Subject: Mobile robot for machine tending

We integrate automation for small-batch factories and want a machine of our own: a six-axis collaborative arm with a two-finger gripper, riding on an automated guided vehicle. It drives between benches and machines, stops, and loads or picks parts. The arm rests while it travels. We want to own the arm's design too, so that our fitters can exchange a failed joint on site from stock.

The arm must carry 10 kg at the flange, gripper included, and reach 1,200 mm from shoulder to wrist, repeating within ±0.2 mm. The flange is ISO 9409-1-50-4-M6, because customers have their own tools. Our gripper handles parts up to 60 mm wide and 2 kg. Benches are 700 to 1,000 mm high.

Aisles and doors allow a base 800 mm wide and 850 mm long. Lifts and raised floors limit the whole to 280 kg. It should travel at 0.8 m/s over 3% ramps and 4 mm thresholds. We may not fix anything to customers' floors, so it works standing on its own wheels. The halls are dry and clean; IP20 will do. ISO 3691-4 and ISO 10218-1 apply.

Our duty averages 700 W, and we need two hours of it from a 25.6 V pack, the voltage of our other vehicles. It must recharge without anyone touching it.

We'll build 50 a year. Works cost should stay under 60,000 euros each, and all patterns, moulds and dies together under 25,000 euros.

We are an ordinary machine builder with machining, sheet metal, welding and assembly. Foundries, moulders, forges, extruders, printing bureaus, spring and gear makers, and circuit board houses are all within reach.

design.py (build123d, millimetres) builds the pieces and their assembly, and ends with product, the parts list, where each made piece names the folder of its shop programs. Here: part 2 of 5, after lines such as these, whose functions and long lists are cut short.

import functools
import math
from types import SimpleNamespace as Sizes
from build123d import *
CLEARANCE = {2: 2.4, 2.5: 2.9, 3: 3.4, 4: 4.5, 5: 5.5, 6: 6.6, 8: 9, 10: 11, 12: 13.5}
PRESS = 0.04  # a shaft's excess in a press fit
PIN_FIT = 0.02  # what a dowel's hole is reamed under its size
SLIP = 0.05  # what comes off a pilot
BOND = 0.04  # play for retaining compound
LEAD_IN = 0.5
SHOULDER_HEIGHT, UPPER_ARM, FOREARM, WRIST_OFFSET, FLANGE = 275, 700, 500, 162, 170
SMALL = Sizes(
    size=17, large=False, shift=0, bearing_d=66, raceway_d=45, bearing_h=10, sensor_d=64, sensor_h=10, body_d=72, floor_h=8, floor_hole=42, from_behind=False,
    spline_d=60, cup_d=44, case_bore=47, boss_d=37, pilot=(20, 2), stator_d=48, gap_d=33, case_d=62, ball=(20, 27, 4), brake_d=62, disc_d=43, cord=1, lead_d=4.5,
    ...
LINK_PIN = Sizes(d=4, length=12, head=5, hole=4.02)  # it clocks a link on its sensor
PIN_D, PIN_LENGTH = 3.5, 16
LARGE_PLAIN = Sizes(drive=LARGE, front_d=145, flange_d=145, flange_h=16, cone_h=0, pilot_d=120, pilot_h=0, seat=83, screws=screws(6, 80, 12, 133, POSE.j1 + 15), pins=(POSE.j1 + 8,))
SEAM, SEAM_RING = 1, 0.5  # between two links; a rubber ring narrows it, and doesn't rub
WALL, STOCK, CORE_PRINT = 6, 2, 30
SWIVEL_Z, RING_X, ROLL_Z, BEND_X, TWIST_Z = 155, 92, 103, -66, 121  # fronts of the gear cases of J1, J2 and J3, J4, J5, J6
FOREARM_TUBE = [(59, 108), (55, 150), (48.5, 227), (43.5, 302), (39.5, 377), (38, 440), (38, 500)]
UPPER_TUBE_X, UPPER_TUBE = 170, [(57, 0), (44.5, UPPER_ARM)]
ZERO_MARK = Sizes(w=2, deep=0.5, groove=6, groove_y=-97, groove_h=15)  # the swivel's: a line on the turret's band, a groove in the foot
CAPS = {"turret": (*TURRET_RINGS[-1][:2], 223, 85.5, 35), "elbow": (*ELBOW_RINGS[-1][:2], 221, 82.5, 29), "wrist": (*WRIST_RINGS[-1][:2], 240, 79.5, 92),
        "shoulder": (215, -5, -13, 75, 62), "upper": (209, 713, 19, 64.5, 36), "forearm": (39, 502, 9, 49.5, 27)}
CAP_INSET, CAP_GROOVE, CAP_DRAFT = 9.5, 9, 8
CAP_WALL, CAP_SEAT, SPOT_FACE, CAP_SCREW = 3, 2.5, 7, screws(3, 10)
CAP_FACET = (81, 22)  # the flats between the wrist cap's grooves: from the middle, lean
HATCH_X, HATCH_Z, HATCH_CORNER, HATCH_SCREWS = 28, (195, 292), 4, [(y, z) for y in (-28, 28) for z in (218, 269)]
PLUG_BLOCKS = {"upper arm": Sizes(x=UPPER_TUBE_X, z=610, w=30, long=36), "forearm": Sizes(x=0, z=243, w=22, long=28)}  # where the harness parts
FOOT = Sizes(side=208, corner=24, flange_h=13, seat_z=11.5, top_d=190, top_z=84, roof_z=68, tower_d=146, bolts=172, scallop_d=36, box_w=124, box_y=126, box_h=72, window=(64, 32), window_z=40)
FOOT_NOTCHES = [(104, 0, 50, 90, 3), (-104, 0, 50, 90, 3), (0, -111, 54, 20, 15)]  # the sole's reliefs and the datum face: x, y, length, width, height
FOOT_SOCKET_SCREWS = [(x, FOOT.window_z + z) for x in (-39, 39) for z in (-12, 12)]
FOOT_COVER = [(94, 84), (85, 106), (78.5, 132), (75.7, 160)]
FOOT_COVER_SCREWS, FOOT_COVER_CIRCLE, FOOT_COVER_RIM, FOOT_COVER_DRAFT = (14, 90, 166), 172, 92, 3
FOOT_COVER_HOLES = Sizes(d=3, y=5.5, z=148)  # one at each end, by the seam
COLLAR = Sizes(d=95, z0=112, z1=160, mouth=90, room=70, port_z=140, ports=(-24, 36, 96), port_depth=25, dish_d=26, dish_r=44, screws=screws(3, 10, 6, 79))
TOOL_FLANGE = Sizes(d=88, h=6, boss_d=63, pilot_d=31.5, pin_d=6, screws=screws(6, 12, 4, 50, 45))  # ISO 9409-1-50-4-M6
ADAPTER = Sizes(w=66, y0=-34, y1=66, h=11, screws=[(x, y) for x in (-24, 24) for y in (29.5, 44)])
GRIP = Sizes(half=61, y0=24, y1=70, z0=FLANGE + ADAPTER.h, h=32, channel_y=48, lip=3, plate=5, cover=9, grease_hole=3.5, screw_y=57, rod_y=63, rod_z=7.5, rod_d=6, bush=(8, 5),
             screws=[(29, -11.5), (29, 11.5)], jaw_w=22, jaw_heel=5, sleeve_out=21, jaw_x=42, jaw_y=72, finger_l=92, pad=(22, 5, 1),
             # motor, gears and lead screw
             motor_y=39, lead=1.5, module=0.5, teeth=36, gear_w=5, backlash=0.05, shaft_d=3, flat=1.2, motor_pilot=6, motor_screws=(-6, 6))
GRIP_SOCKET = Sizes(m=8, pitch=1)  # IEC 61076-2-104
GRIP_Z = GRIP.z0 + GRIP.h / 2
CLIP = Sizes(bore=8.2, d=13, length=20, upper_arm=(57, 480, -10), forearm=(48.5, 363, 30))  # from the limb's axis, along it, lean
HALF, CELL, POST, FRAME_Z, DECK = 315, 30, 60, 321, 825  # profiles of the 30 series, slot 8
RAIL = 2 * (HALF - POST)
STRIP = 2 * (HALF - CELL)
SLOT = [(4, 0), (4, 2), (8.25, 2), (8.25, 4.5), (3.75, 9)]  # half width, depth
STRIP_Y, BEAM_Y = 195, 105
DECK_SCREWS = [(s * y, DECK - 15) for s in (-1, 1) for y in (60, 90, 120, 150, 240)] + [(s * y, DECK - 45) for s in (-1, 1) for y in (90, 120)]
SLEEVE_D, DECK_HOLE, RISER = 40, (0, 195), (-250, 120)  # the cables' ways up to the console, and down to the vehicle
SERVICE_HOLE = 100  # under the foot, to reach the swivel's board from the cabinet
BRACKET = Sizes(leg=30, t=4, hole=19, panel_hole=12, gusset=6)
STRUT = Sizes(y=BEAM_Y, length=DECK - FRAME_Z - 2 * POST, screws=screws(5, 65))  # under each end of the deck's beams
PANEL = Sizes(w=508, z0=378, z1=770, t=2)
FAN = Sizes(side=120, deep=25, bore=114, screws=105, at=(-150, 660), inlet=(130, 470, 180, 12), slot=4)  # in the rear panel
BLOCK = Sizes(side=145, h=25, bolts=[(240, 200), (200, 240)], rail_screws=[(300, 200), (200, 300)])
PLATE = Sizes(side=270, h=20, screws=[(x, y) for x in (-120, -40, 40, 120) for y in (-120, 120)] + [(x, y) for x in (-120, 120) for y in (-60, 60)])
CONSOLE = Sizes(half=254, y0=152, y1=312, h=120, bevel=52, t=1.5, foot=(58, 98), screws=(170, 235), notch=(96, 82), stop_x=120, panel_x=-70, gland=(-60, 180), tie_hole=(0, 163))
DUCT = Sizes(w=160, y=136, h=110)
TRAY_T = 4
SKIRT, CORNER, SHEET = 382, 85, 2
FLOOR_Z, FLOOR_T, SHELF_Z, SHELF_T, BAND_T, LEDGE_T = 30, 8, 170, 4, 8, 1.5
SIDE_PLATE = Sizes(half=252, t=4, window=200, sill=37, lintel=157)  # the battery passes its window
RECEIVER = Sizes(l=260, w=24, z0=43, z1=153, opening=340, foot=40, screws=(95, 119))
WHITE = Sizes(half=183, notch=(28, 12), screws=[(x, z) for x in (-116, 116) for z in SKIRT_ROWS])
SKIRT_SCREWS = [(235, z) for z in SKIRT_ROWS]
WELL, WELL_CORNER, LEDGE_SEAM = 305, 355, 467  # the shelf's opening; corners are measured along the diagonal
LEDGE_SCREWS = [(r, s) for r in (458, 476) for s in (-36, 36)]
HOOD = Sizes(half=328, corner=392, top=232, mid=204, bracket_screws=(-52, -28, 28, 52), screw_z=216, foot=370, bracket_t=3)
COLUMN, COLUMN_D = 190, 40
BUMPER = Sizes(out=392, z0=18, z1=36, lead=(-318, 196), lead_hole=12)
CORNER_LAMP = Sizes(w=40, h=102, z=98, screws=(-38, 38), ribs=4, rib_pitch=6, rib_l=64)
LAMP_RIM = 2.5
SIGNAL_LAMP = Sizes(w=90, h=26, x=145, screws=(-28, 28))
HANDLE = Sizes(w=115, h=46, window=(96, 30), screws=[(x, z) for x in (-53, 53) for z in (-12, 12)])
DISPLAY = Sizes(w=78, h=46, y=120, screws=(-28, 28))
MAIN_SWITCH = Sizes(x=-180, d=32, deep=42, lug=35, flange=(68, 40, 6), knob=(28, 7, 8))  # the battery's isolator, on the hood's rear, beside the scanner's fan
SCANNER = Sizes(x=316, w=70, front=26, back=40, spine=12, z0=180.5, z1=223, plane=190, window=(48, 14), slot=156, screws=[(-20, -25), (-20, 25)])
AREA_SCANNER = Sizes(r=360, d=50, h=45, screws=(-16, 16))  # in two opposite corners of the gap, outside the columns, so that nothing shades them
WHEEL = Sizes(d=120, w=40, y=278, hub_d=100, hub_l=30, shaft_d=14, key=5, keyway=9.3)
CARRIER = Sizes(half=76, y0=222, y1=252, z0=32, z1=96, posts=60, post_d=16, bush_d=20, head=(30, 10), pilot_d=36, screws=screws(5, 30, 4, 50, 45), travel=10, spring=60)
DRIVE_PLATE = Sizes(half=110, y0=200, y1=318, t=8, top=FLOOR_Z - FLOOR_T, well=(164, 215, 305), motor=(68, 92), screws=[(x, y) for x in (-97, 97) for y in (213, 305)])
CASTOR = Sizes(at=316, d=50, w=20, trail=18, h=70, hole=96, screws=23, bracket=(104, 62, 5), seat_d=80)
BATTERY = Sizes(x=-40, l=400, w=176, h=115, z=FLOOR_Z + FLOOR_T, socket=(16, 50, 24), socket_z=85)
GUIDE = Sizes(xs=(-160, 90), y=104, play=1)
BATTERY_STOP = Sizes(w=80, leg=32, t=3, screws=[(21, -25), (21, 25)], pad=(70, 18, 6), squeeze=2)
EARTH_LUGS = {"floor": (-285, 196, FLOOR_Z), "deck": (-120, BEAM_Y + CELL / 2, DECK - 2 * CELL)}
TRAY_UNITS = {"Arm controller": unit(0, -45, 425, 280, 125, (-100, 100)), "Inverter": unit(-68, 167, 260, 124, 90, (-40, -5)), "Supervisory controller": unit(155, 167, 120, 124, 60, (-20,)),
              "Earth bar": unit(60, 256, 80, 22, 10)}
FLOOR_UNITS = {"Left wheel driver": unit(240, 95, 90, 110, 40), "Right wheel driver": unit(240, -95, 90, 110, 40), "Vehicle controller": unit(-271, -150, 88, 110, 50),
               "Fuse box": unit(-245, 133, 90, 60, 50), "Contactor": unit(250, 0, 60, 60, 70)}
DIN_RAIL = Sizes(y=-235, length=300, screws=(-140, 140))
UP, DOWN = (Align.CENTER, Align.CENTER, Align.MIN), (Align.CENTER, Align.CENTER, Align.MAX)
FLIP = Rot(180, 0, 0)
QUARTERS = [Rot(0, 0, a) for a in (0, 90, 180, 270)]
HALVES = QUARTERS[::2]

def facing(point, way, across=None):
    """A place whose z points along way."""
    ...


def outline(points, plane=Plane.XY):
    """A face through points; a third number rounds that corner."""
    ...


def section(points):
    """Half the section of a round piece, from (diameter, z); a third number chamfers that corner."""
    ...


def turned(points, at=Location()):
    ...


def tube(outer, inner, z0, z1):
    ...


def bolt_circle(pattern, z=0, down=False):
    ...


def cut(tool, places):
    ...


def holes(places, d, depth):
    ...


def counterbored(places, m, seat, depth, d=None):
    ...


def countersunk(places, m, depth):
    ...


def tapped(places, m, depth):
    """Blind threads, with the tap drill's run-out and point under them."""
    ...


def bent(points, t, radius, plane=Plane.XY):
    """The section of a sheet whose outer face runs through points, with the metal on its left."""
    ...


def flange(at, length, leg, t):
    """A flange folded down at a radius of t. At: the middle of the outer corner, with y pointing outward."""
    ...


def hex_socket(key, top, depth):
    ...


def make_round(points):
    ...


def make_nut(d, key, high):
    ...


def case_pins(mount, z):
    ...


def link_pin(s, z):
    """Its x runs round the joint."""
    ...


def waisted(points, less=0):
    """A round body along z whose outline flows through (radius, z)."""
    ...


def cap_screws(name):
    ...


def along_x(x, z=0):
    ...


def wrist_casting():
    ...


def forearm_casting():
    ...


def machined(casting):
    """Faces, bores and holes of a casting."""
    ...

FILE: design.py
def make_plug_block(link, wall):
    """One keyed plug for each cable, side by side in a holder whose foot clings to the link's wall."""
    b = PLUG_BLOCKS[link]
    with BuildPart() as block:
        with Locations((0, 0, b.z)):
            Box(b.w, b.w, b.long)
            Box(60, 16, b.long, align=(Align.MAX, Align.CENTER, Align.CENTER))
        add(waisted(wall, WALL - 1), mode=Mode.INTERSECT)
    return block.part


def make_wrist():
    with BuildPart() as wrist:
        machined(wrist_casting())
    return wrist.part


def hatch_screws(x):
    return [facing((x, y, z), (1, 0, 0)) for y, z in HATCH_SCREWS]


def hatch_room(gap=0):
    z0, z1 = HATCH_Z[0] + gap, HATCH_Z[1] - gap
    return Solid.extrude(outline([(HATCH_X, z0, HATCH_CORNER), (HATCH_X + 40, z0), (HATCH_X + 40, z1), (HATCH_X, z1, HATCH_CORNER)], Plane.XZ.offset(60)), (0, 120, 0))


def make_forearm():
    with BuildPart() as arm:
        machined(forearm_casting())
        add(hatch_room(), mode=Mode.SUBTRACT)
        tapped(hatch_screws(HATCH_X), CAP_SCREW.m, 8.5)
    return arm.part


def make_forearm_hatch():
    with BuildPart() as hatch:
        add(waisted(FOREARM_TUBE))
        add(hatch_room(0.4), mode=Mode.INTERSECT)
        add(turned(tube(72, 0, HATCH_Z[0] + 4, HATCH_Z[1] - 4)), mode=Mode.SUBTRACT)
        holes(hatch_screws(HATCH_X + CAP_SEAT), CLEARANCE[CAP_SCREW.m], CAP_SEAT)
        cut(turned([(0, 0), (SPOT_FACE, 0), (SPOT_FACE + 14, 20), (0, 20)]), hatch_screws(HATCH_X + CAP_SEAT))
    return hatch.part


def dome(name, less=0):
    """A cap's body: the top of an ellipsoid."""
    radius, high = CAPS[name][3:]
    wide, tall = radius / 0.935, (high - CAP_WALL) / 0.66
    with BuildPart() as body:
        with BuildSketch(Plane.XZ):
            with Locations((0, high - tall)):
                Ellipse(wide - less, tall - less)
            Rectangle(2 * wide, 2 * tall, align=(Align.MIN, Align.MIN), mode=Mode.INTERSECT)
        revolve(axis=Axis.Z)
        if name == "wrist":
            for quarter in QUARTERS:
                split(bisect_by=Plane(quarter * Rot(0, 0, 45) * Pos(0, CAP_FACET[0], CAP_WALL) * Rot(CAP_FACET[1] - 90, 0, 0)).offset(-less), keep=Keep.BOTTOM)
    return body.part


def grooved(body, places, draft, inside=False):
    """A formed cover's outer form, or the room in it, with the grooves in which its screws sit."""
    width = CAP_GROOVE + 2 * CAP_WALL * inside
    with BuildPart() as form:
        add(body)
        with BuildSketch(mode=Mode.PRIVATE) as groove, Locations((15, 0)):
            SlotOverall(30 + width, width)
        cut(Solid.extrude_taper(Pos(0, 0, -1) * groove.face(), (0, 0, 95), -draft), places)
        if not inside:
            floor = places[0].position.Z
            fillet([e for e in form.edges(Select.NEW) if (e @ 0.5).Z > floor + 0.5 and not body.is_inside((e @ 0.5) + Vector((e @ 0.5).X, (e @ 0.5).Y, 0).normalized() * 0.2)], CAP_WALL - 0.5)
    return form.part


def formed_cover(outside, room, places, radius):
    """A sheet drawn over the room, trimmed at a radius, and spot-faced for its screws."""
    floor = places[0].position.Z
    add(outside)
    add(turned(tube(2 * radius + 2, 0, floor, floor + CAP_WALL)))
    add(turned(tube(2 * radius, 0, floor, floor + 100)), mode=Mode.INTERSECT)
    add(room, mode=Mode.SUBTRACT)
    counterbored([at * Pos(0, 0, CAP_WALL) for at in places], CAP_SCREW.m, CAP_WALL - CAP_SEAT, CAP_WALL, SPOT_FACE)


def cap_room(name):
    return grooved(dome(name, CAP_WALL), cap_screws(name), CAP_DRAFT, inside=True)


def make_cap(name):
    with BuildPart() as cap:
        formed_cover(grooved(dome(name), cap_screws(name), CAP_DRAFT), cap_room(name), cap_screws(name), CAPS[name][3])
    return cap.part


def foot_bolts(z):
    return [q * Pos(FOOT.bolts / 2, FOOT.bolts / 2, z) for q in QUARTERS]


def foot_dowels(z):
    return [half * Pos(92, -54, z) for half in HALVES]


def foot_cover_screws(z):
    return [Rot(0, 0, a) * Pos(FOOT_COVER_CIRCLE / 2, 0, z) for a in FOOT_COVER_SCREWS]


def drafted(length, width, corner, z0, z1, shift=0):
    """A rounded block with 1.5 degrees of draft."""
    less = (z1 - z0) * math.tan(math.radians(1.5))
    with BuildPart() as block:
        for z, k in ((z0, 0), (z1, less)):
            with BuildSketch(Plane.XY.offset(z)), Locations((0, shift)):
                RectangleRounded(length - 2 * k, width - 2 * k, corner)
        loft()
    return block.part


@functools.cache
def foot_casting():
    f, top = FOOT, SWIVEL_Z - LARGE_PLAIN.flange_h
    with BuildPart() as skin:
        with BuildSketch(Plane.XY.offset(f.flange_h - 2)):
            RectangleRounded(f.side - 3, f.side - 3, 30)
        with BuildSketch(Plane.XY.offset(f.top_z + STOCK)):
            RectangleRounded(f.top_d, f.top_d, f.top_d / 2 - 4)
        loft()
        add(drafted(f.side, f.side, f.corner, -STOCK, f.flange_h))
        box = drafted(f.box_w, 80, 6, -STOCK, f.box_h, f.box_y + STOCK + 2 - 40)
        add(box.fillet(5, box.faces().sort_by(Axis.Z)[-1].edges()))
        add(turned([(0, f.top_z), (f.tower_d + 2 * STOCK + 3, f.top_z), (f.tower_d + 2 * STOCK, top + STOCK), (0, top + STOCK)]))
        cut(turned([(0, 0), (f.scallop_d, 0), (f.scallop_d + 5, 90), (0, 90)]), foot_bolts(f.flange_h + 0.5))
        m = ZERO_MARK
        cut(turned([(0, 0), (m.groove, 0), (m.groove + 1, m.groove_h + STOCK), (0, m.groove_h + STOCK)]), [Pos(0, m.groove_y, f.top_z - m.groove_h)])
    with BuildPart() as core:
        bore = LARGE_PLAIN.pilot_d - 2 * STOCK
        revolve(section([(0, -CORE_PRINT), (182, -CORE_PRINT), (186, -STOCK), (172, f.roof_z), (bore, f.roof_z + 2), (bore, top + STOCK), (bore - 3, top + CORE_PRINT), (0, top + CORE_PRINT)]), Axis.Z)
        add(drafted(f.box_w - 18, 70, 6, -STOCK, f.box_h - 8, f.box_y - 10 - 35))
    return Sizes(skin=skin.part, core=core.part)


def make_foot():
    f, top = FOOT, SWIVEL_Z - LARGE_PLAIN.flange_h
    with BuildPart() as foot:
        add(foot_casting().skin)
        add(foot_casting().core, mode=Mode.SUBTRACT)
        for face in (Plane.XY.offset(top), Plane(FLIP), Plane(facing((0, f.box_y, 0), (0, 1, 0)))):
            split(bisect_by=face, keep=Keep.BOTTOM)
        add(turned(tube(2 * f.side, f.tower_d, f.top_z, top)), mode=Mode.SUBTRACT)
        add(turned([(0, top), (LARGE_PLAIN.pilot_d + 1, top), (LARGE_PLAIN.pilot_d, top - LEAD_IN), (LARGE_PLAIN.pilot_d, f.roof_z), (0, f.roof_z)]), mode=Mode.SUBTRACT)
        counterbored(bolt_circle(LARGE_PLAIN.screws, 0, down=True), LARGE_PLAIN.screws.m, SWIVEL_Z - LARGE_PLAIN.seat, top)
        holes(case_pins(LARGE_PLAIN, top), PIN_D, PIN_LENGTH / 2 + 1)
        tapped([half * at for half in HALVES for at in foot_cover_screws(f.top_z)], CAP_SCREW.m, 8.5)
        counterbored(foot_bolts(f.flange_h + 2), 12, f.flange_h + 2 - f.seat_z, f.flange_h + 2, 27)
        holes([at * FLIP for at in foot_dowels(0)], 8.1, 10)
        for x, y, length, width, high in FOOT_NOTCHES:
            with BuildSketch(), Locations((x, y)):
                RectangleRounded(length, width, 7)
            extrude(amount=high, mode=Mode.SUBTRACT)
        with BuildSketch(Plane.XZ.offset(-f.box_y)), Locations((0, f.window_z)):
            RectangleRounded(*f.window, 7)
        extrude(amount=14, mode=Mode.SUBTRACT)
        holes([facing((x, f.box_y, z), (0, 1, 0)) for x, z in FOOT_SOCKET_SCREWS], 4, 14)
    return foot.part


def foot_cover_room():
    return grooved(waisted(FOOT_COVER, CAP_WALL + 0.1), foot_cover_screws(FOOT.top_z), FOOT_COVER_DRAFT, inside=True)


def foot_cover_holes():
    return [facing((s * 80, FOOT_COVER_HOLES.y, FOOT_COVER_HOLES.z), (s, 0, 0)) for s in (-1, 1)]


def make_foot_cover():
    """One half of the cone round the swivel drive."""
    places = foot_cover_screws(FOOT.top_z)
    with BuildPart() as cover:
        formed_cover(grooved(waisted(FOOT_COVER), places, FOOT_COVER_DRAFT), foot_cover_room(), places, FOOT_COVER_RIM)
        split(bisect_by=Plane.XZ.offset(-0.3), keep=Keep.BOTTOM)
        split(bisect_by=Plane.XY.offset(SWIVEL_Z - SEAM), keep=Keep.BOTTOM)
        holes(foot_cover_holes(), FOOT_COVER_HOLES.d, 10)
    return cover.part


def make_foot_socket():
    """The harness's socket with its plug; z points out of the foot."""
    with BuildPart() as socket:
        Box(90, 40, 3, align=UP)
        with BuildSketch(Plane.XY.offset(-10)):
            RectangleRounded(FOOT.window[0] - 2, FOOT.window[1] - 2, 7)
        extrude(amount=42)
        holes([Pos(x, z - FOOT.window_z, 3) for x, z in FOOT_SOCKET_SCREWS], CLEARANCE[4], 3)
    return socket.part


# ================================================================ collar and gripper
def collar_ports():
    return [Rot(0, 0, a) * along_x(COLLAR.dish_r, COLLAR.port_z) for a in COLLAR.ports]


def make_collar():
    c, s, floor = COLLAR, SMALL, TWIST_Z + SMALL.sensor_h
    with BuildPart() as collar:
        revolve(section([(c.mouth, c.z0, 0.3), (c.d, c.z0), (c.d, c.z1, 1.5), (c.room, c.z1, LEAD_IN), (c.room, floor + s.floor_h), (s.floor_hole, floor + s.floor_h), (s.floor_hole, floor),
                         (s.sensor_d + SLIP, floor), (s.sensor_d + SLIP, TWIST_Z + 1, LEAD_IN), (c.mouth, TWIST_Z + 1)]), Axis.Z)
        holes(bolt_circle(s.link, floor + s.floor_h), CLEARANCE[s.link.m], s.floor_h)
        tapped(bolt_circle(c.screws, c.z1), c.screws.m, 8.5)
        holes([at * Pos(0, 0, 5) for at in collar_ports()], c.dish_d, 5)
        holes(collar_ports(), 12, 9)  # M12 x 1
        holes([at * HALVES[1] for at in collar_ports()], 11, c.port_depth)  # between the link's screws, on into the cable way
        holes([link_pin(s, floor + s.floor_h)], LINK_PIN.hole, s.floor_h)
    return collar.part


def make_collar_button():
    return make_round([(0, -18), (10.5, -18), (10.5, -8), (12, -8), (12, 0), (24, 0), (24, 1.5), (15, 2.5), (14, 2.5), (13, 4.5), (7, 5.5), (0, 5.5)])


def make_collar_socket():
    return make_round([(0, -18), (10.5, -18), (10.5, -8), (12, -8), (12, 0), (24, 0), (24, 2), (15, 2), (15, 6), (12, 6), (12, 14, 1), (8, 14), (8, 8), (0, 8)])


def flange_pin(z):
    return Pos(0, -TOOL_FLANGE.screws.circle / 2, z)


def make_tool_flange():
    t, z = TOOL_FLANGE, COLLAR.z1
    with BuildPart() as plate:
        revolve(section([(20, z - 3), (COLLAR.room - SLIP, z - 3, LEAD_IN), (COLLAR.room - SLIP, z), (t.d, z), (t.d, z + t.h, 1), (t.boss_d, z + t.h), (t.boss_d, FLANGE, LEAD_IN),
                         (t.pilot_d, FLANGE, LEAD_IN), (t.pilot_d, FLANGE - 6), (20, FLANGE - 6)]), Axis.Z)
        counterbored(bolt_circle(COLLAR.screws, z + t.h), COLLAR.screws.m, 3.2, t.h)
        holes(bolt_circle(t.screws, FLANGE), t.screws.m, FLANGE - z + 3)
        holes([flange_pin(FLANGE)], t.pin_d, FLANGE - z + 3)
    return plate.part


def make_adapter():
    a, t = ADAPTER, TOOL_FLANGE
    with BuildPart() as plate:
        with BuildSketch(Plane.XY.offset(FLANGE)), Locations((0, (a.y0 + a.y1) / 2)):
            RectangleRounded(a.w, a.y1 - a.y0, 2)
        extrude(amount=a.h)
        add(turned([(0, FLANGE), (t.pilot_d - SLIP, FLANGE), (t.pilot_d - SLIP, FLANGE - 4), (0, FLANGE - 4)]))
        counterbored(bolt_circle(t.screws, FLANGE + a.h), 6, 6.5, a.h)
        counterbored([Pos(x, y, FLANGE) * FLIP for x, y in a.screws], 3, 4, a.h)
        holes([flange_pin(FLANGE + a.h)], t.pin_d - PIN_FIT, a.h)
    return plate.part


def across_gripper(x, y, z=0, way=1):
    """A place on the gripper whose z runs along the jaws' travel; z is measured from the lead screw."""
    return facing((x, y, GRIP_Z + z), (way, 0, 0), (0, 1, 0))


def gripper_socket():
    return Pos(-5, GRIP.motor_y, GRIP.z0 + GRIP.h)


def make_gripper_body():
    g = GRIP
    with BuildPart() as body:
        with Locations((0, g.y0, g.z0)):
            Box(2 * g.half, g.y1 - g.y0, g.h, align=(Align.CENTER, Align.MIN, Align.MIN))
        with Locations((0, g.channel_y, GRIP_Z)):
            Box(2 * g.half, g.y1, g.h - 2 * g.lip, align=(Align.CENTER, Align.MIN, Align.CENTER), mode=Mode.SUBTRACT)
        holes([across_gripper(g.half, g.motor_y)], 16.5, 2 * g.half)
        tapped([across_gripper(s * g.half, y, z, s) for s in (-1, 1) for y, z in g.screws], 3, 9)
        tapped([Pos(x, y, g.z0) * FLIP for x, y in ADAPTER.screws], 3, 5.8)
        holes([gripper_socket()], GRIP_SOCKET.m, g.h / 2)
    return body.part


def gripper_end(thickness):
    """The outline of the end plates and the gear cover; x is the gripper's y."""
    with BuildSketch() as end, Locations(((GRIP.y0 + GRIP.y1) / 2, 0)):
        RectangleRounded(GRIP.y1 - GRIP.y0, GRIP.h, 2)
    extrude(end.sketch, thickness)
    holes([Pos(y, z, thickness) for y, z in GRIP.screws], CLEARANCE[3], thickness)


def motor_screws(z):
    return [Pos(GRIP.motor_y, y, z) for y in GRIP.motor_screws]


def make_gripper_end_plate():
    g = GRIP
    with BuildPart() as plate:
        gripper_end(g.plate)
        holes([Pos(g.screw_y, 0, g.plate)], 7, g.plate)
        holes([Pos(g.motor_y, 0, g.plate)], g.motor_pilot, g.plate)
        counterbored(motor_screws(g.plate), 2, 2.4, g.plate)
        holes([Pos(g.rod_y, s * g.rod_z, g.plate) for s in (-1, 1)], g.rod_d, g.plate)
    return plate.part


def make_gear_cover():
    g = GRIP
    with BuildPart() as cover:
        gripper_end(g.cover)
        with BuildSketch(), Locations(((g.motor_y + g.screw_y) / 2, 0)):
            SlotCenterToCenter(g.screw_y - g.motor_y, 20.4)
        extrude(amount=g.cover - 2, mode=Mode.SUBTRACT)
        holes([Pos(g.screw_y, 0, g.cover)], g.grease_hole, 2)
    return cover.part


def gear_bore(less=0):
    """The D of the gears' shafts."""
    with BuildSketch(mode=Mode.PRIVATE) as bore:
        Circle((GRIP.shaft_d - less) / 2)
        with Locations((GRIP.flat - less / 2, 0)):
            Rectangle(GRIP.shaft_d, GRIP.shaft_d, align=(Align.MIN, Align.CENTER), mode=Mode.SUBTRACT)
    return bore.face()


def make_gripper_gear():
    g = GRIP
    pitch = g.module * g.teeth / 2
    base, tip, root = pitch * math.cos(math.radians(20)), pitch + g.module, pitch - 1.25 * g.module
    involute = lambda r: math.sqrt(max((r / base) ** 2 - 1, 0)) - math.acos(min(base / r, 1))
    half = lambda r: (math.pi * g.module / 2 - g.backlash) / (2 * pitch) + involute(pitch) - involute(r)
    point = lambda r, a: (r * math.cos(a), r * math.sin(a))
    with BuildPart() as gear:
        with BuildSketch():
            with BuildLine():
                for k in range(g.teeth):
                    a, b = 2 * math.pi * k / g.teeth, 2 * math.pi * (k + 1) / g.teeth
                    ThreePointArc(*[point(r, a - half(r)) for r in (root, pitch, tip)])
                    Line(point(tip, a - half(tip)), point(tip, a + half(tip)))
                    ThreePointArc(*[point(r, a + half(r)) for r in (tip, pitch, root)])
                    Line(point(root, a + half(root)), point(root, b - half(root)))
            make_face()
            add(gear_bore(), mode=Mode.SUBTRACT)
        extrude(amount=g.gear_w)
    return gear.part


def make_gripper_motor():
    with BuildPart() as motor:
        revolve(section([(3.1, 1.5), (GRIP.motor_pilot - 0.02, 1.5, 0.3), (GRIP.motor_pilot - 0.02, 0), (16, 0), (16, -52, 0.5), (0, -52), (0, -6), (3.1, -6)]), Axis.Z)
        holes([Pos(0, y, 0) for y in GRIP.motor_screws], 2, 4.5)
    return motor.part


def make_gripper_motor_shaft():
    with BuildPart() as shaft:
        revolve(section(tube(GRIP.shaft_d, 0, -5.9, GRIP.plate + 1)), Axis.Z)
        extrude(Pos(0, 0, GRIP.plate + 1) * gear_bore(BOND), GRIP.gear_w)
    return shaft.part


def make_lead_screw():
    # Sold with its ends machined; the thread is left plain
    a, end = GRIP.half - 0.1, GRIP.half + GRIP.plate
    with BuildPart() as screw:
        revolve(section([(0, -end), (3.96, -end), (3.96, -a), (6, -a), (6, a), (3.96, a), (3.96, end + 1), (0, end + 1)]), Axis.Z)
        extrude(Pos(0, 0, end + 1) * gear_bore(BOND), GRIP.gear_w)
        hex_socket(2, 3 - end, 3)  # a key opens the jaws when the power is off
    return screw.part


def make_lead_nut():
    return make_round(tube(9 + PRESS, 6.06, -7, 7))


def make_lead_screw_bush():
    return make_round(tube(7 + PRESS, 4, 0, GRIP.plate))


def make_guide_rod():
    end = GRIP.half + GRIP.plate
    return make_round([(0, -end), (GRIP.rod_d - BOND, -end, 0.4), (GRIP.rod_d - BOND, end, 0.4), (0, end)])


def make_jaw_bush():
    d, long = GRIP.bush
    return make_round([(GRIP.rod_d + 0.02, -long), (d + PRESS, -long, 0.3), (d + PRESS, 0), (GRIP.rod_d + 0.02, 0)])


def make_jaw_sleeve():
    """A jaw's long guide: when the jaws close, its free end runs into the other jaw."""
    g = GRIP
    return make_round([(g.rod_d + 0.02, 0, 0.3), (g.bush[0] - BOND, 0, 0.3), (g.bush[0] - BOND, -sleeve_length(), 0.3), (g.rod_d + 0.02, -sleeve_length(), 0.3)])


def sleeve_length():
    return GRIP.jaw_heel + GRIP.jaw_w + GRIP.sleeve_out


def finger_screws(y):
    return [facing((x, y, GRIP_Z), (0, 1, 0)) for x in (-6, 6)]


def make_jaw():
    g, long = GRIP, GRIP.jaw_w + GRIP.jaw_heel
    with BuildPart() as jaw:
        with Locations((-g.jaw_w / 2, g.channel_y + 1, GRIP_Z)):
            Box(long, g.jaw_y - g.channel_y - 1, g.h - 2 * g.lip - 1, align=(Align.MIN, Align.MIN, Align.CENTER))
        holes([across_gripper(-g.jaw_w / 2, g.screw_y, 0, -1)], 9, long)
        holes([across_gripper(-g.jaw_w / 2, g.rod_y, s * g.rod_z, -1) for s in (-1, 1)], g.bush[0], long)
        holes([across_gripper(-g.jaw_w / 2, g.rod_y, -g.rod_z, -1)], g.bush[0] + 0.4, g.sleeve_out + 0.5)
        tapped(finger_screws(g.jaw_y), 3, 7)
    return jaw.part


def finger_tip():
    return GRIP.jaw_y + GRIP.finger_l, GRIP.z0 + GRIP.h + 5


def make_finger_pad():
    with BuildPart() as pad:
        with BuildSketch():
            RectangleRounded(*GRIP.pad[:2], 1)
        extrude(amount=GRIP.pad[2])
    return pad.part


def make_finger():
    g, (tip, low) = GRIP, finger_tip()
    with BuildPart() as finger:
        side = [(g.jaw_y, GRIP_Z - 11), (g.jaw_y + 5, GRIP_Z - 11), (g.jaw_y + 5, low - 8, 6.2), (tip - 34, low - 8), (tip - 22, low - 5, 8), (tip, low - 5), (tip, low), (g.jaw_y, low)]
        extrude(outline(side, Plane.YZ), g.jaw_w / 2 - g.pad[2], both=True)
        holes(finger_screws(g.jaw_y + 5), CLEARANCE[3], 5)
    return finger.part


def cable_clip(limb, out):
    """Its z runs along the cable, and its x toward the limb, to which its foot clings."""
    with BuildPart() as clip:
        Cylinder(CLIP.d / 2, CLIP.length)
        Box(out, CLIP.d, CLIP.length, align=(Align.MIN, Align.CENTER, Align.CENTER))
        Cylinder(CLIP.bore / 2, CLIP.length, mode=Mode.SUBTRACT)
        add(limb, mode=Mode.SUBTRACT)
    return clip.part


def upper_arm_clip_place():
    out, z, lean = CLIP.upper_arm
    return Pos(UPPER_TUBE_X, out, z) * Rot(0, lean, 0) * Rot(0, 0, -90)


def forearm_clip_place():
    out, z, lean = CLIP.forearm
    return Pos(-out, 0, z) * Rot(lean, 0, 0)


def make_upper_arm_clip():
    return cable_clip(upper_arm_clip_place().inverse() * Pos(UPPER_TUBE_X, 0) * waisted(UPPER_TUBE), CLIP.d)


def make_forearm_clip():
    return cable_clip(forearm_clip_place().inverse() * waisted(FOREARM_TUBE), CLIP.d)


def make_gripper_plug():
    """An M8 socket with its angled plug."""
    with BuildPart() as plug:
        revolve(section([(0, -6), (8, -6), (8, 0), (13, 0), (13, 12, 2), (0, 12)]), Axis.Z)
        add(turned([(0, 0), (10, 0), (10, 22), (8.5, 36), (0, 36)], along_x(0, 6.5)))
    return plug.part


# ================================================================ cabinet
def side(x, out, z):
    """A place on the side that faces -y; its z points outward and its y up."""
    return facing((x, -out, z), (0, -1, 0), (1, 0, 0))


def corner(x, out, z):
    """The same on the corner between -y and +x."""
    return Rot(0, 0, 45) * side(x, out, z)


def t_slot():
    return outline([(4, -1), *SLOT[1:], *[(-x, y) for x, y in SLOT[:0:-1]], (-4, -1)])


def cells(count):
    return [CELL * (k - (count - 1) / 2) for k in range(count)]


def profile(wide, high, length):
    """A T-slot extrusion of wide by high cells, along z."""
    room = outline([(x * sx, y * sy) for sx, sy, step in ((1, 1, 1), (-1, 1, -1), (-1, -1, 1), (1, -1, -1)) for x, y in [(9, 3.75), (4.5, 8.25), (4.5, 12.8)][::step]])
    between = lambda count: [c + CELL / 2 for c in cells(count)[:-1]]
    with BuildSketch() as shape:
        RectangleRounded(wide * CELL, high * CELL, 2)
        for turn, count, depth in zip(QUARTERS, (wide, high) * 2, (high, wide) * 2):
            add([turn * Pos(c, -depth * CELL / 2) * t_slot() for c in cells(count)], mode=Mode.SUBTRACT)
        with GridLocations(CELL, CELL, wide, high):
            Circle(2.1, mode=Mode.SUBTRACT)
        if wide * high > 1:
            add([Pos(x, y) * room for x in between(wide) for y in cells(high)] + [Pos(x, y) * Rot(0, 0, 90) * room for x in cells(wide) for y in between(high)], mode=Mode.SUBTRACT)
        if wide > 1 and high > 1:
            Rectangle(21, 21, mode=Mode.SUBTRACT)
    extrude(shape.sketch, length / 2, both=True)


def tapped_ends(points, length=STRIP):
    holes([Pos(x, y, s * length / 2) * turn for s, turn in ((1, Location()), (-1, FLIP)) for x, y in points], 5, 16)


def make_bottom_rail():
    with BuildPart() as rail:
        profile(1, 2, RAIL)
    return rail.part


def strut_holes(way):
    """On a rail's top (1) or underside (-1)."""
    return [facing((0, way * CELL, s * STRUT.y), (0, way, 0)) for s in (-1, 1)]


def make_side_rail():
    with BuildPart() as rail:
        profile(1, 2, RAIL)
        counterbored(strut_holes(-1), STRUT.screws.m, SLOT[-1][1], 2 * CELL)
    return rail.part


def make_deck_strut():
    """It takes the arm's load straight from the deck rail to the side rail; a screw in each end holds it against lifting."""
    with BuildPart() as strut:
        profile(1, 1, STRUT.length)
        tapped_ends([(0, 0)], STRUT.length)
    return strut.part


def make_top_rail():
    with BuildPart() as rail:
        profile(2, 2, RAIL)
    return rail.part


def make_deck_rail():
    with BuildPart() as rail:
        profile(1, 2, RAIL)
        counterbored([facing((CELL / 2, z - DECK + CELL, y), (1, 0, 0)) for y, z in DECK_SCREWS], 5, SLOT[-1][1], CELL)
        counterbored(strut_holes(1), STRUT.screws.m, SLOT[-1][1], 2 * CELL)
    return rail.part


def make_deck_beam():
    with BuildPart() as beam:
        profile(2, 2, STRIP)
        tapped_ends([(x, y) for x in cells(2) for y in cells(2)])
    return beam.part


def make_middle_strip():
    with BuildPart() as strip:
        profile(5, 1, STRIP)
        tapped_ends([(x, 0) for x in cells(5)[::4]])
        holes([facing((0, CELL / 2, 0), (0, 1, 0))], SERVICE_HOLE, CELL)
    return strip.part


def make_front_strip():
    with BuildPart() as strip:
        profile(4, 1, STRIP)
        tapped_ends([(x, 0) for x in cells(4)[::3]])
    return strip.part


def make_rear_strip():
    with BuildPart() as strip:
        add(make_front_strip())
        holes([facing((DECK_HOLE[1] - STRIP_Y, CELL / 2, DECK_HOLE[0]), (0, 1, 0))], SLEEVE_D, CELL)
    return strip.part


def quarter_round():
    with BuildSketch() as shape:
        Circle(POST)
        Rectangle(POST, POST, align=Align.MIN, mode=Mode.INTERSECT)
        fillet(shape.vertices(), 1.5)
    return shape.sketch


def make_post():
    half = [(21, 21), (21, 10.5), (25.5, 5.5), (25.5, 2.5), (34.5, 2.5), (34.5, 5.5), (40, 11.5), (70, 11.5)]
    with BuildSketch() as room:
        add(outline([*half, (70, 70), *[(y, x) for x, y in half[:0:-1]]]))
        Circle(POST - 2.5, mode=Mode.INTERSECT)
    with BuildPart() as post:
        with BuildSketch():
            add(quarter_round())
            add([at * t_slot() for c in (15, 45) for at in (Pos(c, 0), Pos(0, c) * Rot(0, 0, -90))] + room.faces(), mode=Mode.SUBTRACT)
            with Locations((15, 15)):
                Circle(3.4, mode=Mode.SUBTRACT)
        extrude(amount=DECK - FRAME_Z)
        holes([Pos(15, 15, 0) * FLIP], 8, 18)
    return post.part


def make_post_cap():
    with BuildPart() as cap:
        extrude(quarter_round(), 4)
        chamfer(cap.faces().sort_by(Axis.Z)[-1].edges(), 1)
        for x, y, d in ((15, 15, 6.4), (30, 7, 8.6)):
            add(turned([(0, 0), (d, 0), (d, -10, 0.8), (0, -10)], Pos(x, y)))
    return cap.part


def make_t_nut():
    half = [(3.9, -0.5), (3.9, -2), (7.5, -2), (7.5, -4.5), (3.9, -8.4)]
    with BuildPart() as nut:
        extrude(outline([*half, *[(-y, z) for y, z in half[::-1]]], Plane.YZ), 8, both=True)
        holes([Location()], 6, 9)
    return nut.part


def bracket_seats():
    b = BRACKET
    return [facing((b.hole, 0, -15), (0, 1, 0), (1, 0, 0)), facing((0, b.hole, -15), (1, 0, 0), (0, 1, 0))]


def make_corner_bracket():
    b = BRACKET
    with BuildPart() as bracket:
        extrude(outline([(0, 0), (b.leg, 0), (b.leg, b.t), (b.t, b.t), (b.t, b.leg), (0, b.leg)]), -28)
        extrude(outline([(0, 0), (b.leg, 0), (b.leg, b.t), (b.t, b.leg), (0, b.leg)]), -b.gusset)
        holes([at * Pos(0, 0, b.t) for at in bracket_seats()], CLEARANCE[6], b.t)
        holes([Pos(b.panel_hole, b.panel_hole)], 5, b.gusset)
    return bracket.part


def panel_screws():
    x, low, high = RAIL / 2 - BRACKET.panel_hole, FRAME_Z + POST + BRACKET.panel_hole, DECK - POST - BRACKET.panel_hole
    return [side(s * x, HALF + PANEL.t, z) for s in (-1, 1) for z in (low, high)]


def make_panel():
    with BuildPart() as panel:
        with BuildSketch(Plane(side(0, HALF, (PANEL.z0 + PANEL.z1) / 2))):
            RectangleRounded(PANEL.w, PANEL.z1 - PANEL.z0, 2)
        extrude(amount=PANEL.t)
        holes(panel_screws(), 6, PANEL.t)
    return panel.part


def fan_screws(z):
    return [q * Pos(FAN.screws / 2, FAN.screws / 2, z) for q in QUARTERS]


def fan_place():
    return side(FAN.at[0], HALF, FAN.at[1])


def make_rear_panel():
    x, z, long, count = FAN.inlet
    rows = lambda count: [2 * FAN.slot * (k - (count - 1) / 2) for k in range(count)]
    with BuildPart() as panel:
        add(make_panel())
        with BuildSketch(Plane(fan_place())):
            for row in rows(FAN.bore // (2 * FAN.slot)):
                with Locations((0, row)):
                    SlotOverall(round(math.sqrt(FAN.bore ** 2 - 4 * row ** 2)), FAN.slot)
            with Locations(*[(x - FAN.at[0], z - FAN.at[1] + row) for row in rows(count)]):
                SlotOverall(long, FAN.slot)
        extrude(amount=PANEL.t, mode=Mode.SUBTRACT)
        holes([fan_place() * at for at in fan_screws(PANEL.t)], CLEARANCE[4], PANEL.t)
    return panel.part


def make_cabinet_foot():
    b, low, near = BLOCK, FRAME_Z - BLOCK.h, HALF - BLOCK.side
    with BuildPart() as block:
        extrude(outline([(HALF, HALF, POST), (near, HALF, 2), (near, near + 30, 6), (near + 30, near, 6), (HALF, near, 2)], Plane.XY.offset(low)), b.h)
        holes([Pos(x, y, FRAME_Z) for x, y in b.bolts], CLEARANCE[8], b.h)
        counterbored([Pos(HALF - 45, HALF - 45, low) * FLIP], 8, 10, b.h)
        counterbored([Pos(x, y, low) * FLIP for x, y in b.rail_screws], 6, 8, b.h)
    return block.part


def unit_screws(units, z):
    return [Pos(u.x + x, u.y + y, z) for u in units.values() for x, y in u.screws]


def tray_bolts(z):
    return [q * Pos(x, y, z) for q in QUARTERS for x, y in BLOCK.bolts]


def din_rail_screws(z):
    return [Pos(x, DIN_RAIL.y, z) for x in DIN_RAIL.screws]


def make_tray():
    top, far, notch = FRAME_Z + TRAY_T, HALF - CELL - 2, HALF - POST - 2
    with BuildPart() as tray:
        with BuildSketch(Plane.XY.offset(FRAME_Z)):
            RectangleRounded(2 * far, 2 * notch, 3)
            RectangleRounded(2 * notch, 2 * far, 3)
        extrude(amount=TRAY_T)
        holes(tray_bolts(top), 10, TRAY_T)
        holes([Pos(*RISER, top)], SLEEVE_D, TRAY_T)
        holes(unit_screws(TRAY_UNITS, top) + din_rail_screws(top), 4, TRAY_T)
    return tray.part

def make_mounting_plate():
    with BuildPart() as plate:
        with BuildSketch():
            Rectangle(PLATE.side, PLATE.side)
            chamfer(vertices(), 5)
            Circle(SERVICE_HOLE / 2, mode=Mode.SUBTRACT)
        extrude(amount=PLATE.h)
        counterbored([Pos(x, y, PLATE.h) for x, y in PLATE.screws], 6, 6.5, PLATE.h)
        holes(foot_bolts(PLATE.h), 12, PLATE.h)
        holes(foot_dowels(PLATE.h), 8 - PIN_FIT, PLATE.h)
    return plate.part


def console_outline():
    c = CONSOLE
    return [(c.y1, DECK), (c.y1, DECK + c.h - c.bevel), (c.y1 - c.bevel, DECK + c.h), (c.y0, DECK + c.h), (c.y0, DECK)]


def on_console_slope(x):
    c = CONSOLE
    return facing((x, c.y1 - c.bevel / 2, DECK + c.h - c.bevel / 2), (0, 1, 1), (1, 0, 0))


def display_screws(at, depth):
    return [at * Pos(x, 0, -depth) * FLIP for x in DISPLAY.screws]


def make_console():
    c = CONSOLE
    with BuildPart() as console:
        extrude(bent(console_outline(), c.t, c.t, Plane.YZ), c.half - c.t, both=True)
        with Locations((0, c.y0, DECK)):
            Box(c.notch[0], 4 * c.t, c.notch[1], align=UP, mode=Mode.SUBTRACT)
        holes([on_console_slope(c.stop_x)], 22.4, c.t)
        holes([on_console_slope(c.panel_x)], 12, c.t)
        holes(display_screws(on_console_slope(c.panel_x), c.t), CLEARANCE[3], c.t)
        holes([Pos(*c.gland, DECK + c.h)], 16.4, c.t)
        holes([Pos(*c.tie_hole, DECK + c.h)], 5.5, c.t)
    return console.part


def console_screws(z):
    return [Pos(HALF - 15, y, z) for y in CONSOLE.screws]


def make_right_console_side():
    c, (reach, long) = CONSOLE, CONSOLE.foot
    edge = [(y, max(z, DECK + 2 * c.t), *([2 * c.t] if z > DECK else [])) for y, z in console_outline()]
    with BuildPart() as plate:
        extrude(outline(edge, Plane.YZ.offset(c.half - c.t)), c.t, dir=(1, 0, 0))
        flange(facing((c.half - c.t, c.y0 + long / 2, DECK), (-1, 0, 0), (0, 1, 0)), long, reach, c.t)
        holes(console_screws(DECK + c.t), 7, c.t)
    return plate.part


def make_left_console_side():
    with BuildPart() as plate:
        add(mirror(make_right_console_side(), Plane.YZ, mode=Mode.PRIVATE))
    return plate.part


def make_cable_duct():
    d, t, deep = DUCT, CONSOLE.t, CONSOLE.y0 - DUCT.y
    at, wide, high = side(0, -d.y, DECK), d.w - 4 * t, d.h - 2 * t
    with BuildPart() as duct:
        with Locations(at):
            Box(wide, high, t, align=(Align.CENTER, Align.MIN, Align.MAX))
            Box(CONSOLE.notch[0], CONSOLE.notch[1], t, align=(Align.CENTER, Align.MIN, Align.MAX), mode=Mode.SUBTRACT)
        flange(at * Pos(0, d.h), wide - 1, deep, t)
        for s in (-1, 1):
            flange(at * Pos(s * d.w / 2, high / 2 - 0.25) * Rot(0, 0, -90 * s), high - 0.5, deep, t)
    return duct.part


# ================================================================ bought electrics
def terminal_z(u):
    return u.h + 8


def make_unit(u):
    # Case, ears and terminal strip only
    with BuildPart() as box:
        with BuildSketch():
            RectangleRounded(u.l, u.w, 3)
        extrude(amount=u.h)
        Box(u.l + 28, u.w - 6, 3, align=UP)
        with Locations((0, 0, u.h)):
            Box(u.l - 16, 14, 8, align=UP)
        holes([Pos(x, y, 3) for x, y in u.screws], CLEARANCE[4], 3)
    return box.part


def make_din_rail():  # EN 60715, 35 x 7.5
    half = [(13.5, 0), (13.5, 6.5), (17.5, 6.5), (17.5, 7.5), (12.5, 7.5), (12.5, 1)]
    with BuildPart() as rail:
        extrude(outline([*half, *[(-y, z) for y, z in half[::-1]]], Plane.YZ), DIN_RAIL.length / 2, both=True)
        holes([Pos(x, 0, 1) for x in DIN_RAIL.screws], 5.3, 1)
    return rail.part


def make_rail_unit(width, height):
    half = [(16.8, 6), (18, 4.5), (40, 4.5), (40, height - 25), (24, height - 25), (24, height)]
    clip = [(17.5, 7.5), (17.5, 6.5), (16.8, 6.5)]
    with BuildPart() as box:
        extrude(outline([*clip, *half, *[(-y, z) for y, z in (clip + half)[::-1]]], Plane.YZ), width / 2, both=True)
    return box.part


def make_battery():
    b = BATTERY
    with BuildPart() as battery:
        with BuildSketch():
            RectangleRounded(b.l, b.w, 8)
        extrude(amount=b.h)
        fillet(battery.faces().sort_by(Axis.Z)[-1].edges(), 4)
        with Locations((-b.l / 2, 0, b.socket_z)):
            Box(*b.socket, align=(Align.MAX, Align.CENTER, Align.CENTER))
    return battery.part


def make_fan():
    # Its rotor is one with the frame
    with BuildPart() as fan:
        with BuildSketch():
            RectangleRounded(FAN.side, FAN.side, 6)
            Circle(FAN.bore / 2, mode=Mode.SUBTRACT)
            Circle(22)
            with PolarLocations(FAN.bore / 3, 7):
                Rectangle(FAN.bore / 3 + 2, 2)
        extrude(amount=-FAN.deep)
        holes(fan_screws(0), 4, 10)
    return fan.part


def make_earth_lug():
    with BuildPart() as lug:
        with BuildSketch():
            Circle(6)
            Rectangle(14, 5, align=(Align.MIN, Align.CENTER))
            Circle(3.2, mode=Mode.SUBTRACT)
        extrude(amount=1)
        add(turned(tube(5, 0, 12, 22), along_x(0, 2.6)))
    return lug.part


def make_stop_button():  # for a 22 mm hole, IEC 60947-5-5
    return make_round([(0, -38), (22, -38), (22, 0), (29, 0), (29, 6), (20, 6), (20, 11), (36, 13), (36, 18), (30, 22), (16, 24), (0, 24)])


def make_start_button():
    return make_round([(0, -18), (12, -18), (12, 0), (17, 0), (17, 2, 0.8), (11, 2), (11, 4, 0.8), (0, 4)])


def make_gland():
    with BuildPart() as gland:
        revolve(section([(8.2, -8), (16, -8), (16, 5.5), (20, 5.5), (20, 17), (14, 22), (8.2, 22)]), Axis.Z)
        add(make_nut(15, 20, 3.5))
    return gland.part


def make_aerial():
    # Its end stays behind the safety edge
    return make_round([(0, -9), (6, -9), (6, 0), (13, 0), (13, 14), (10, 18), (10, 28), (17, 32), (17, 48, 3), (0, 48)])


def make_display(width, height):
    with BuildPart() as display:
        with BuildSketch():
            RectangleRounded(width, height, 2)
        extrude(amount=7)
        with Locations((0, 0, 7)):
            Box(width - 8, height - 8, 0.6, align=DOWN, mode=Mode.SUBTRACT)
        holes(display_screws(Location(), 0), 3, 5.5)
    return display.part


def make_signal_lamp():
    with BuildPart() as lamp:
        with BuildSketch():
            SlotOverall(SIGNAL_LAMP.w, SIGNAL_LAMP.h)
        extrude(amount=6)
        chamfer(lamp.faces().sort_by(Axis.Z)[-1].edges(), 1)
        with BuildSketch():
            SlotOverall(SIGNAL_LAMP.w - 2 * LAMP_RIM, SIGNAL_LAMP.h - 2 * LAMP_RIM)
        extrude(amount=8)
        fillet(lamp.faces().sort_by(Axis.Z)[-1].edges(), 1.5)
        holes(display_screws(Location(), 0), 3, 5.5)
    return lamp.part


def make_corner_lamp():
    with BuildPart() as lamp:
        with BuildSketch(Plane.XY.offset(-4)):
            SlotOverall(CORNER_LAMP.h, CORNER_LAMP.w, rotation=90)
        extrude(amount=6)
        with BuildSketch(Plane.XY.offset(-4)):
            SlotOverall(CORNER_LAMP.h - 2 * LAMP_RIM, CORNER_LAMP.w - 2 * LAMP_RIM, rotation=90)
        extrude(amount=12)
        fillet(lamp.faces().sort_by(Axis.Z)[-1].edges(), 4)
        with BuildSketch(Plane.XY.offset(8)), GridLocations(CORNER_LAMP.rib_pitch, 0, CORNER_LAMP.ribs, 1):
            SlotOverall(CORNER_LAMP.rib_l, 2, rotation=90)
        extrude(amount=0.8)
        with Locations(Pos(0, 0, -CORNER) * Rot(90, 0, 0)):
            Cylinder(CORNER, 2 * CORNER_LAMP.h, mode=Mode.SUBTRACT)
        counterbored([Pos(0, y, 8) for y in CORNER_LAMP.screws], 2, 3, 12)
    return lamp.part


def make_infrared_link():
    with BuildPart() as link:
        Box(64, 38, 10, align=UP)
        holes(display_screws(Location(), 0), 3, 5.5)
    return link.part


def make_main_switch():
    """Its flange lies on the hood, and its studs are behind; a padlock holds the knob at off."""
    # The knob is one with the case
    m, (long, wide, t) = MAIN_SWITCH, MAIN_SWITCH.flange
    with BuildPart() as switch:
        with BuildSketch():
            RectangleRounded(long, wide, 4)
        extrude(amount=t)
        revolve(section([(0, -m.deep), (m.d, -m.deep, 1), (m.d, 0), (m.knob[0], 0), (m.knob[0], 2 * t), (0, 2 * t)]), Axis.Z)
        with Locations((0, 0, 2 * t)):
            Box(*m.knob, align=UP)
        holes(display_screws(Location(), 0), 3, 5.5)
    return switch.part


def scanner_screws(z):
    return [Pos(x, y, z) for x, y in SCANNER.screws]


def make_scanner():
    """It hangs under the hood's top, about its window's axis."""
    # The window's slot runs on round the front corners
    s, top, block = SCANNER, HOOD.top - SHEET, (Align.MIN, Align.CENTER, Align.MIN)
    with BuildPart() as scanner:
        with BuildSketch(Plane.XY.offset(s.z0)), Locations(((s.front - s.back) / 2, 0)):
            RectangleRounded(s.front + s.back, s.w, 5)
        extrude(amount=s.z1 - s.z0)
        with Locations((5 - s.back, 0, s.z1)):
            Box(s.back, s.w - 6, top - s.z1, align=block)
        with Locations((s.spine - s.back, 0, s.plane - s.window[1] / 2)):
            Box(s.front + s.back, s.w, s.window[1], align=block, mode=Mode.SUBTRACT)
        holes(scanner_screws(top), 4, 9)
    return scanner.part


def make_scanner_window():
    d, high = SCANNER.window
    return make_round(tube(d, 0, SCANNER.plane - high / 2, SCANNER.plane + high / 2))


def area_scanner_screws(z):
    return [Pos(0, y, z) * FLIP for y in AREA_SCANNER.screws]


def make_area_scanner():
    d, h = AREA_SCANNER.d, AREA_SCANNER.h
    with BuildPart() as scanner:
        revolve(section([(0, 0), (d, 0), (d, 16), (d - 10, 16), (d - 4, h - 5), (d - 4, h, 2), (0, h)]), Axis.Z)
        holes(area_scanner_screws(0), 3, 5.5)
    return scanner.part


def receiver_screws(z):
    return [Pos(s * x, RECEIVER.w / 2 + SHEET - SKIRT, z) * FLIP for s in (-1, 1) for x in RECEIVER.screws]


def make_charging_receiver():
    """On two feet; the white plate is screwed to its face."""
    r = RECEIVER
    with BuildPart() as receiver:
        with BuildSketch(Plane(side(0, SKIRT - SHEET, 0))):
            with Locations((0, (r.z0 + r.z1) / 2)):
                RectangleRounded(r.l, r.z1 - r.z0, 3)
            with Locations(*[(s * sum(r.screws) / 2, FLOOR_Z) for s in (-1, 1)]):
                Rectangle(r.foot, r.z0 - FLOOR_Z, align=(Align.CENTER, Align.MIN))
        extrude(amount=-r.w)
        holes(white_plate_screws(SKIRT - SHEET), 4, 6)
        holes(receiver_screws(FLOOR_Z), 4, 10)
    return receiver.part


def make_handle():
    w, h = HANDLE.window
    with BuildPart() as handle:
        with BuildSketch():
            RectangleRounded(HANDLE.w, HANDLE.h, 3)
        extrude(amount=3)
        with BuildSketch():
            RectangleRounded(w - 1, h - 1, 4)
        extrude(amount=-20)
        with BuildSketch(Plane.XY.offset(3)):
            RectangleRounded(w - 4, h - 4, 3)
        extrude(amount=-21, mode=Mode.SUBTRACT)
        holes([Pos(x, y, 3) for x, y in HANDLE.screws], CLEARANCE[3], 3)
    return handle.part


# ================================================================ vehicle
def rounded_square(more=0):
    """The skirt's outline, with more all round."""
    with BuildSketch() as shape:
        RectangleRounded(2 * (SKIRT + more), 2 * (SKIRT + more), CORNER + more)
    return shape.sketch


def octagon(half, diagonal):
    k = diagonal * math.sqrt(2) - half
    return outline([(half, -k), (half, k), (k, half), (-k, half), (-half, k), (-half, -k), (-k, -half), (k, -half)])


def on_diagonal(r, across, z):
    return Rot(0, 0, 45) * Pos(r, across, z)


def columns(z):
    return [q * Pos(COLUMN, COLUMN, z) for q in QUARTERS]


def guide_posts(z):
    return [Pos(s * CARRIER.posts, (CARRIER.y0 + CARRIER.y1) / 2, z) for s in (-1, 1)]


def battery_guides():
    return [Pos(x, 0) * half for x in GUIDE.xs for half in HALVES]


def battery_stops():
    """The front one and the rear one; x points away from the battery."""
    return [Pos(BATTERY.x, 0, FLOOR_Z) * half * Pos(BATTERY.l / 2 + BATTERY_STOP.pad[2] - BATTERY_STOP.squeeze, 0) for half in HALVES]


def drive_plate_screws(z):
    return [Pos(x, y, z) * FLIP for x, y in DRIVE_PLATE.screws]


def make_drive_plate():
    p, low = DRIVE_PLATE, DRIVE_PLATE.top - DRIVE_PLATE.t
    with BuildPart() as plate:
        with BuildSketch(Plane.XY.offset(low)):
            with Locations((0, (p.y0 + p.y1) / 2)):
                RectangleRounded(2 * p.half, p.y1 - p.y0, 8)
            with Locations((0, WHEEL.y)):
                RectangleRounded(WHEEL.d, WHEEL.w + 10, 5, mode=Mode.SUBTRACT)
                Rectangle(p.motor[0], WHEEL.y, align=(Align.CENTER, Align.MAX), mode=Mode.SUBTRACT)
        extrude(amount=p.t)
        countersunk([at * FLIP for at in guide_posts(low)], 8, p.t)
        countersunk(drive_plate_screws(low), 6, p.t)
    return plate.part


def make_floor_plate():
    low, (wide, y0, y1), (slot, inner) = FLOOR_Z - FLOOR_T, DRIVE_PLATE.well, DRIVE_PLATE.motor
    with BuildPart() as plate:
        with BuildSketch(Plane.XY.offset(low)):
            add(rounded_square(1))
            with Locations(*[q * Pos(CASTOR.at, CASTOR.at) for q in QUARTERS]):
                Circle(CASTOR.hole / 2, mode=Mode.SUBTRACT)
            with Locations(*HALVES):
                with Locations((0, (y0 + y1) / 2)):
                    RectangleRounded(wide, y1 - y0, 5, mode=Mode.SUBTRACT)
                with Locations((0, (inner + WHEEL.y) / 2)):
                    RectangleRounded(slot, WHEEL.y - inner, 5, mode=Mode.SUBTRACT)
        extrude(amount=FLOOR_T)
        countersunk([at * FLIP for at in columns(low)], 10, FLOOR_T)
        holes([half * at for half in HALVES for at in drive_plate_screws(low)], 6, FLOOR_T)
        holes(receiver_screws(low), CLEARANCE[4], FLOOR_T)
        holes([at * Pos(0, GUIDE.y, FLOOR_Z) for at in battery_guides()] + [at * Pos(*hole) for at in battery_stops() for hole in BATTERY_STOP.screws] + [Pos(*EARTH_LUGS["floor"])], 6, FLOOR_T)
        holes([Pos(*BUMPER.lead, FLOOR_Z)], BUMPER.lead_hole, FLOOR_T)
        holes(unit_screws(FLOOR_UNITS, FLOOR_Z), 4, FLOOR_T)
    return plate.part


def skirt_screws(out):
    return [side(s * x, out, z) for s in (-1, 1) for x, z in SKIRT_SCREWS]


def white_plate_screws(out):
    return [side(x, out, z) for x, z in WHITE.screws]


def make_side_plate():
    p, out, top = SIDE_PLATE, SKIRT - SHEET, SHELF_Z - SHELF_T
    with BuildPart() as plate:
        with BuildSketch(Plane(side(0, out, (FLOOR_Z + top) / 2))):
            Rectangle(2 * p.half, top - FLOOR_Z)
            with Locations((0, (p.sill + p.lintel - FLOOR_Z - top) / 2)):
                RectangleRounded(p.window, p.lintel - p.sill, 8, mode=Mode.SUBTRACT)
        extrude(amount=-p.t)
        holes(skirt_screws(out) + white_plate_screws(out), 4, p.t)
    return plate.part


def make_short_side_plate():
    """One stands on each side of the charging receiver; built about its own mid-plane."""
    p, near = SIDE_PLATE, RECEIVER.opening / 2
    with BuildPart() as plate:
        with Locations((near, 0, FLOOR_Z)):
            Box(p.half - near, p.t, SHELF_Z - SHELF_T - FLOOR_Z, align=(Align.MIN, Align.CENTER, Align.MIN))
        holes([side(x, p.t / 2, z) for x, z in SKIRT_SCREWS], 4, p.t)
    return plate.part


def ledge_screws(z):
    return [on_diagonal(r, s, z) for r, s in LEDGE_SCREWS]


def hood_bracket_feet(z):
    return [on_diagonal(HOOD.foot, s, z) for s in (-36, 36)]


def make_shelf_ring():
    with BuildPart() as ring:
        with BuildSketch(Plane.XY.offset(SHELF_Z)):
            add(rounded_square(-SHEET))
            add(octagon(WELL, WELL_CORNER), mode=Mode.SUBTRACT)
        extrude(amount=-SHELF_T)
        holes([q * at for q in QUARTERS for at in ledge_screws(SHELF_Z) + hood_bracket_feet(SHELF_Z)], 4, SHELF_T)
        holes([at for at in unit_screws(FLOOR_UNITS, SHELF_Z) if max(abs(at.position.X), abs(at.position.Y)) > WELL], 14, SHELF_T)  # for the driver
    return ring.part


def castor_screws(z):
    return [q * Pos(CASTOR.screws, CASTOR.screws, z) for q in QUARTERS]


def make_castor_bracket():
    wide, long, t = CASTOR.bracket
    x, top = wide / 2 + t, CASTOR.h + t
    with BuildPart() as bracket:
        extrude(bent([(x, FLOOR_Z), (x, top), (-x, top), (-x, FLOOR_Z)], t, 6, Plane.XZ), long / 2, both=True)
        add(turned(tube(CASTOR.seat_d, 0, CASTOR.h, top)))
        holes([Rot(0, 0, 45) * at for at in castor_screws(top)], 5, t)
    return bracket.part


def make_castor_plate():
    with BuildPart() as plate:
        with BuildSketch(Plane.XY.offset(CASTOR.h)):
            RectangleRounded(60, 60, 5)
        extrude(amount=-3)
        add(turned(tube(42, 16.1, CASTOR.h - 10, CASTOR.h - 3)))
        holes(castor_screws(CASTOR.h), CLEARANCE[5], 3)
    return plate.part


def castor_axle():
    return facing((-CASTOR.trail, 0, CASTOR.d / 2), (0, 1, 0))


def make_castor_fork():
    c, top = CASTOR, CASTOR.h - 10.05
    with BuildPart() as fork:
        revolve(section([(0, top - 4), (42, top - 4), (42, top), (16, top), (16, top + 6.9), (0, top + 6.9)]), Axis.Z)
        for s in (-1, 1):
            extrude(outline([(15, top - 2), (-16, top - 2), (-c.trail - 9, c.d / 2 - 7, 5), (-c.trail + 7, c.d / 2 - 7, 5)], Plane.XZ.offset(s * (c.w / 2 + 2))), 1.5, both=True)
        add(turned(tube(8, 0, -c.w / 2 - 2, c.w / 2 + 2), castor_axle()))
    return fork.part


def make_castor_wheel():
    r = CASTOR.w / 2
    return make_round([(8.08, -r), (CASTOR.d, -r, 2), (CASTOR.d, r, 2), (8.08, r)])


def axle(y):
    """On the wheels' axis; z points outward and x up."""
    return facing((0, y, WHEEL.d / 2), (0, 1, 0), (0, 0, 1))
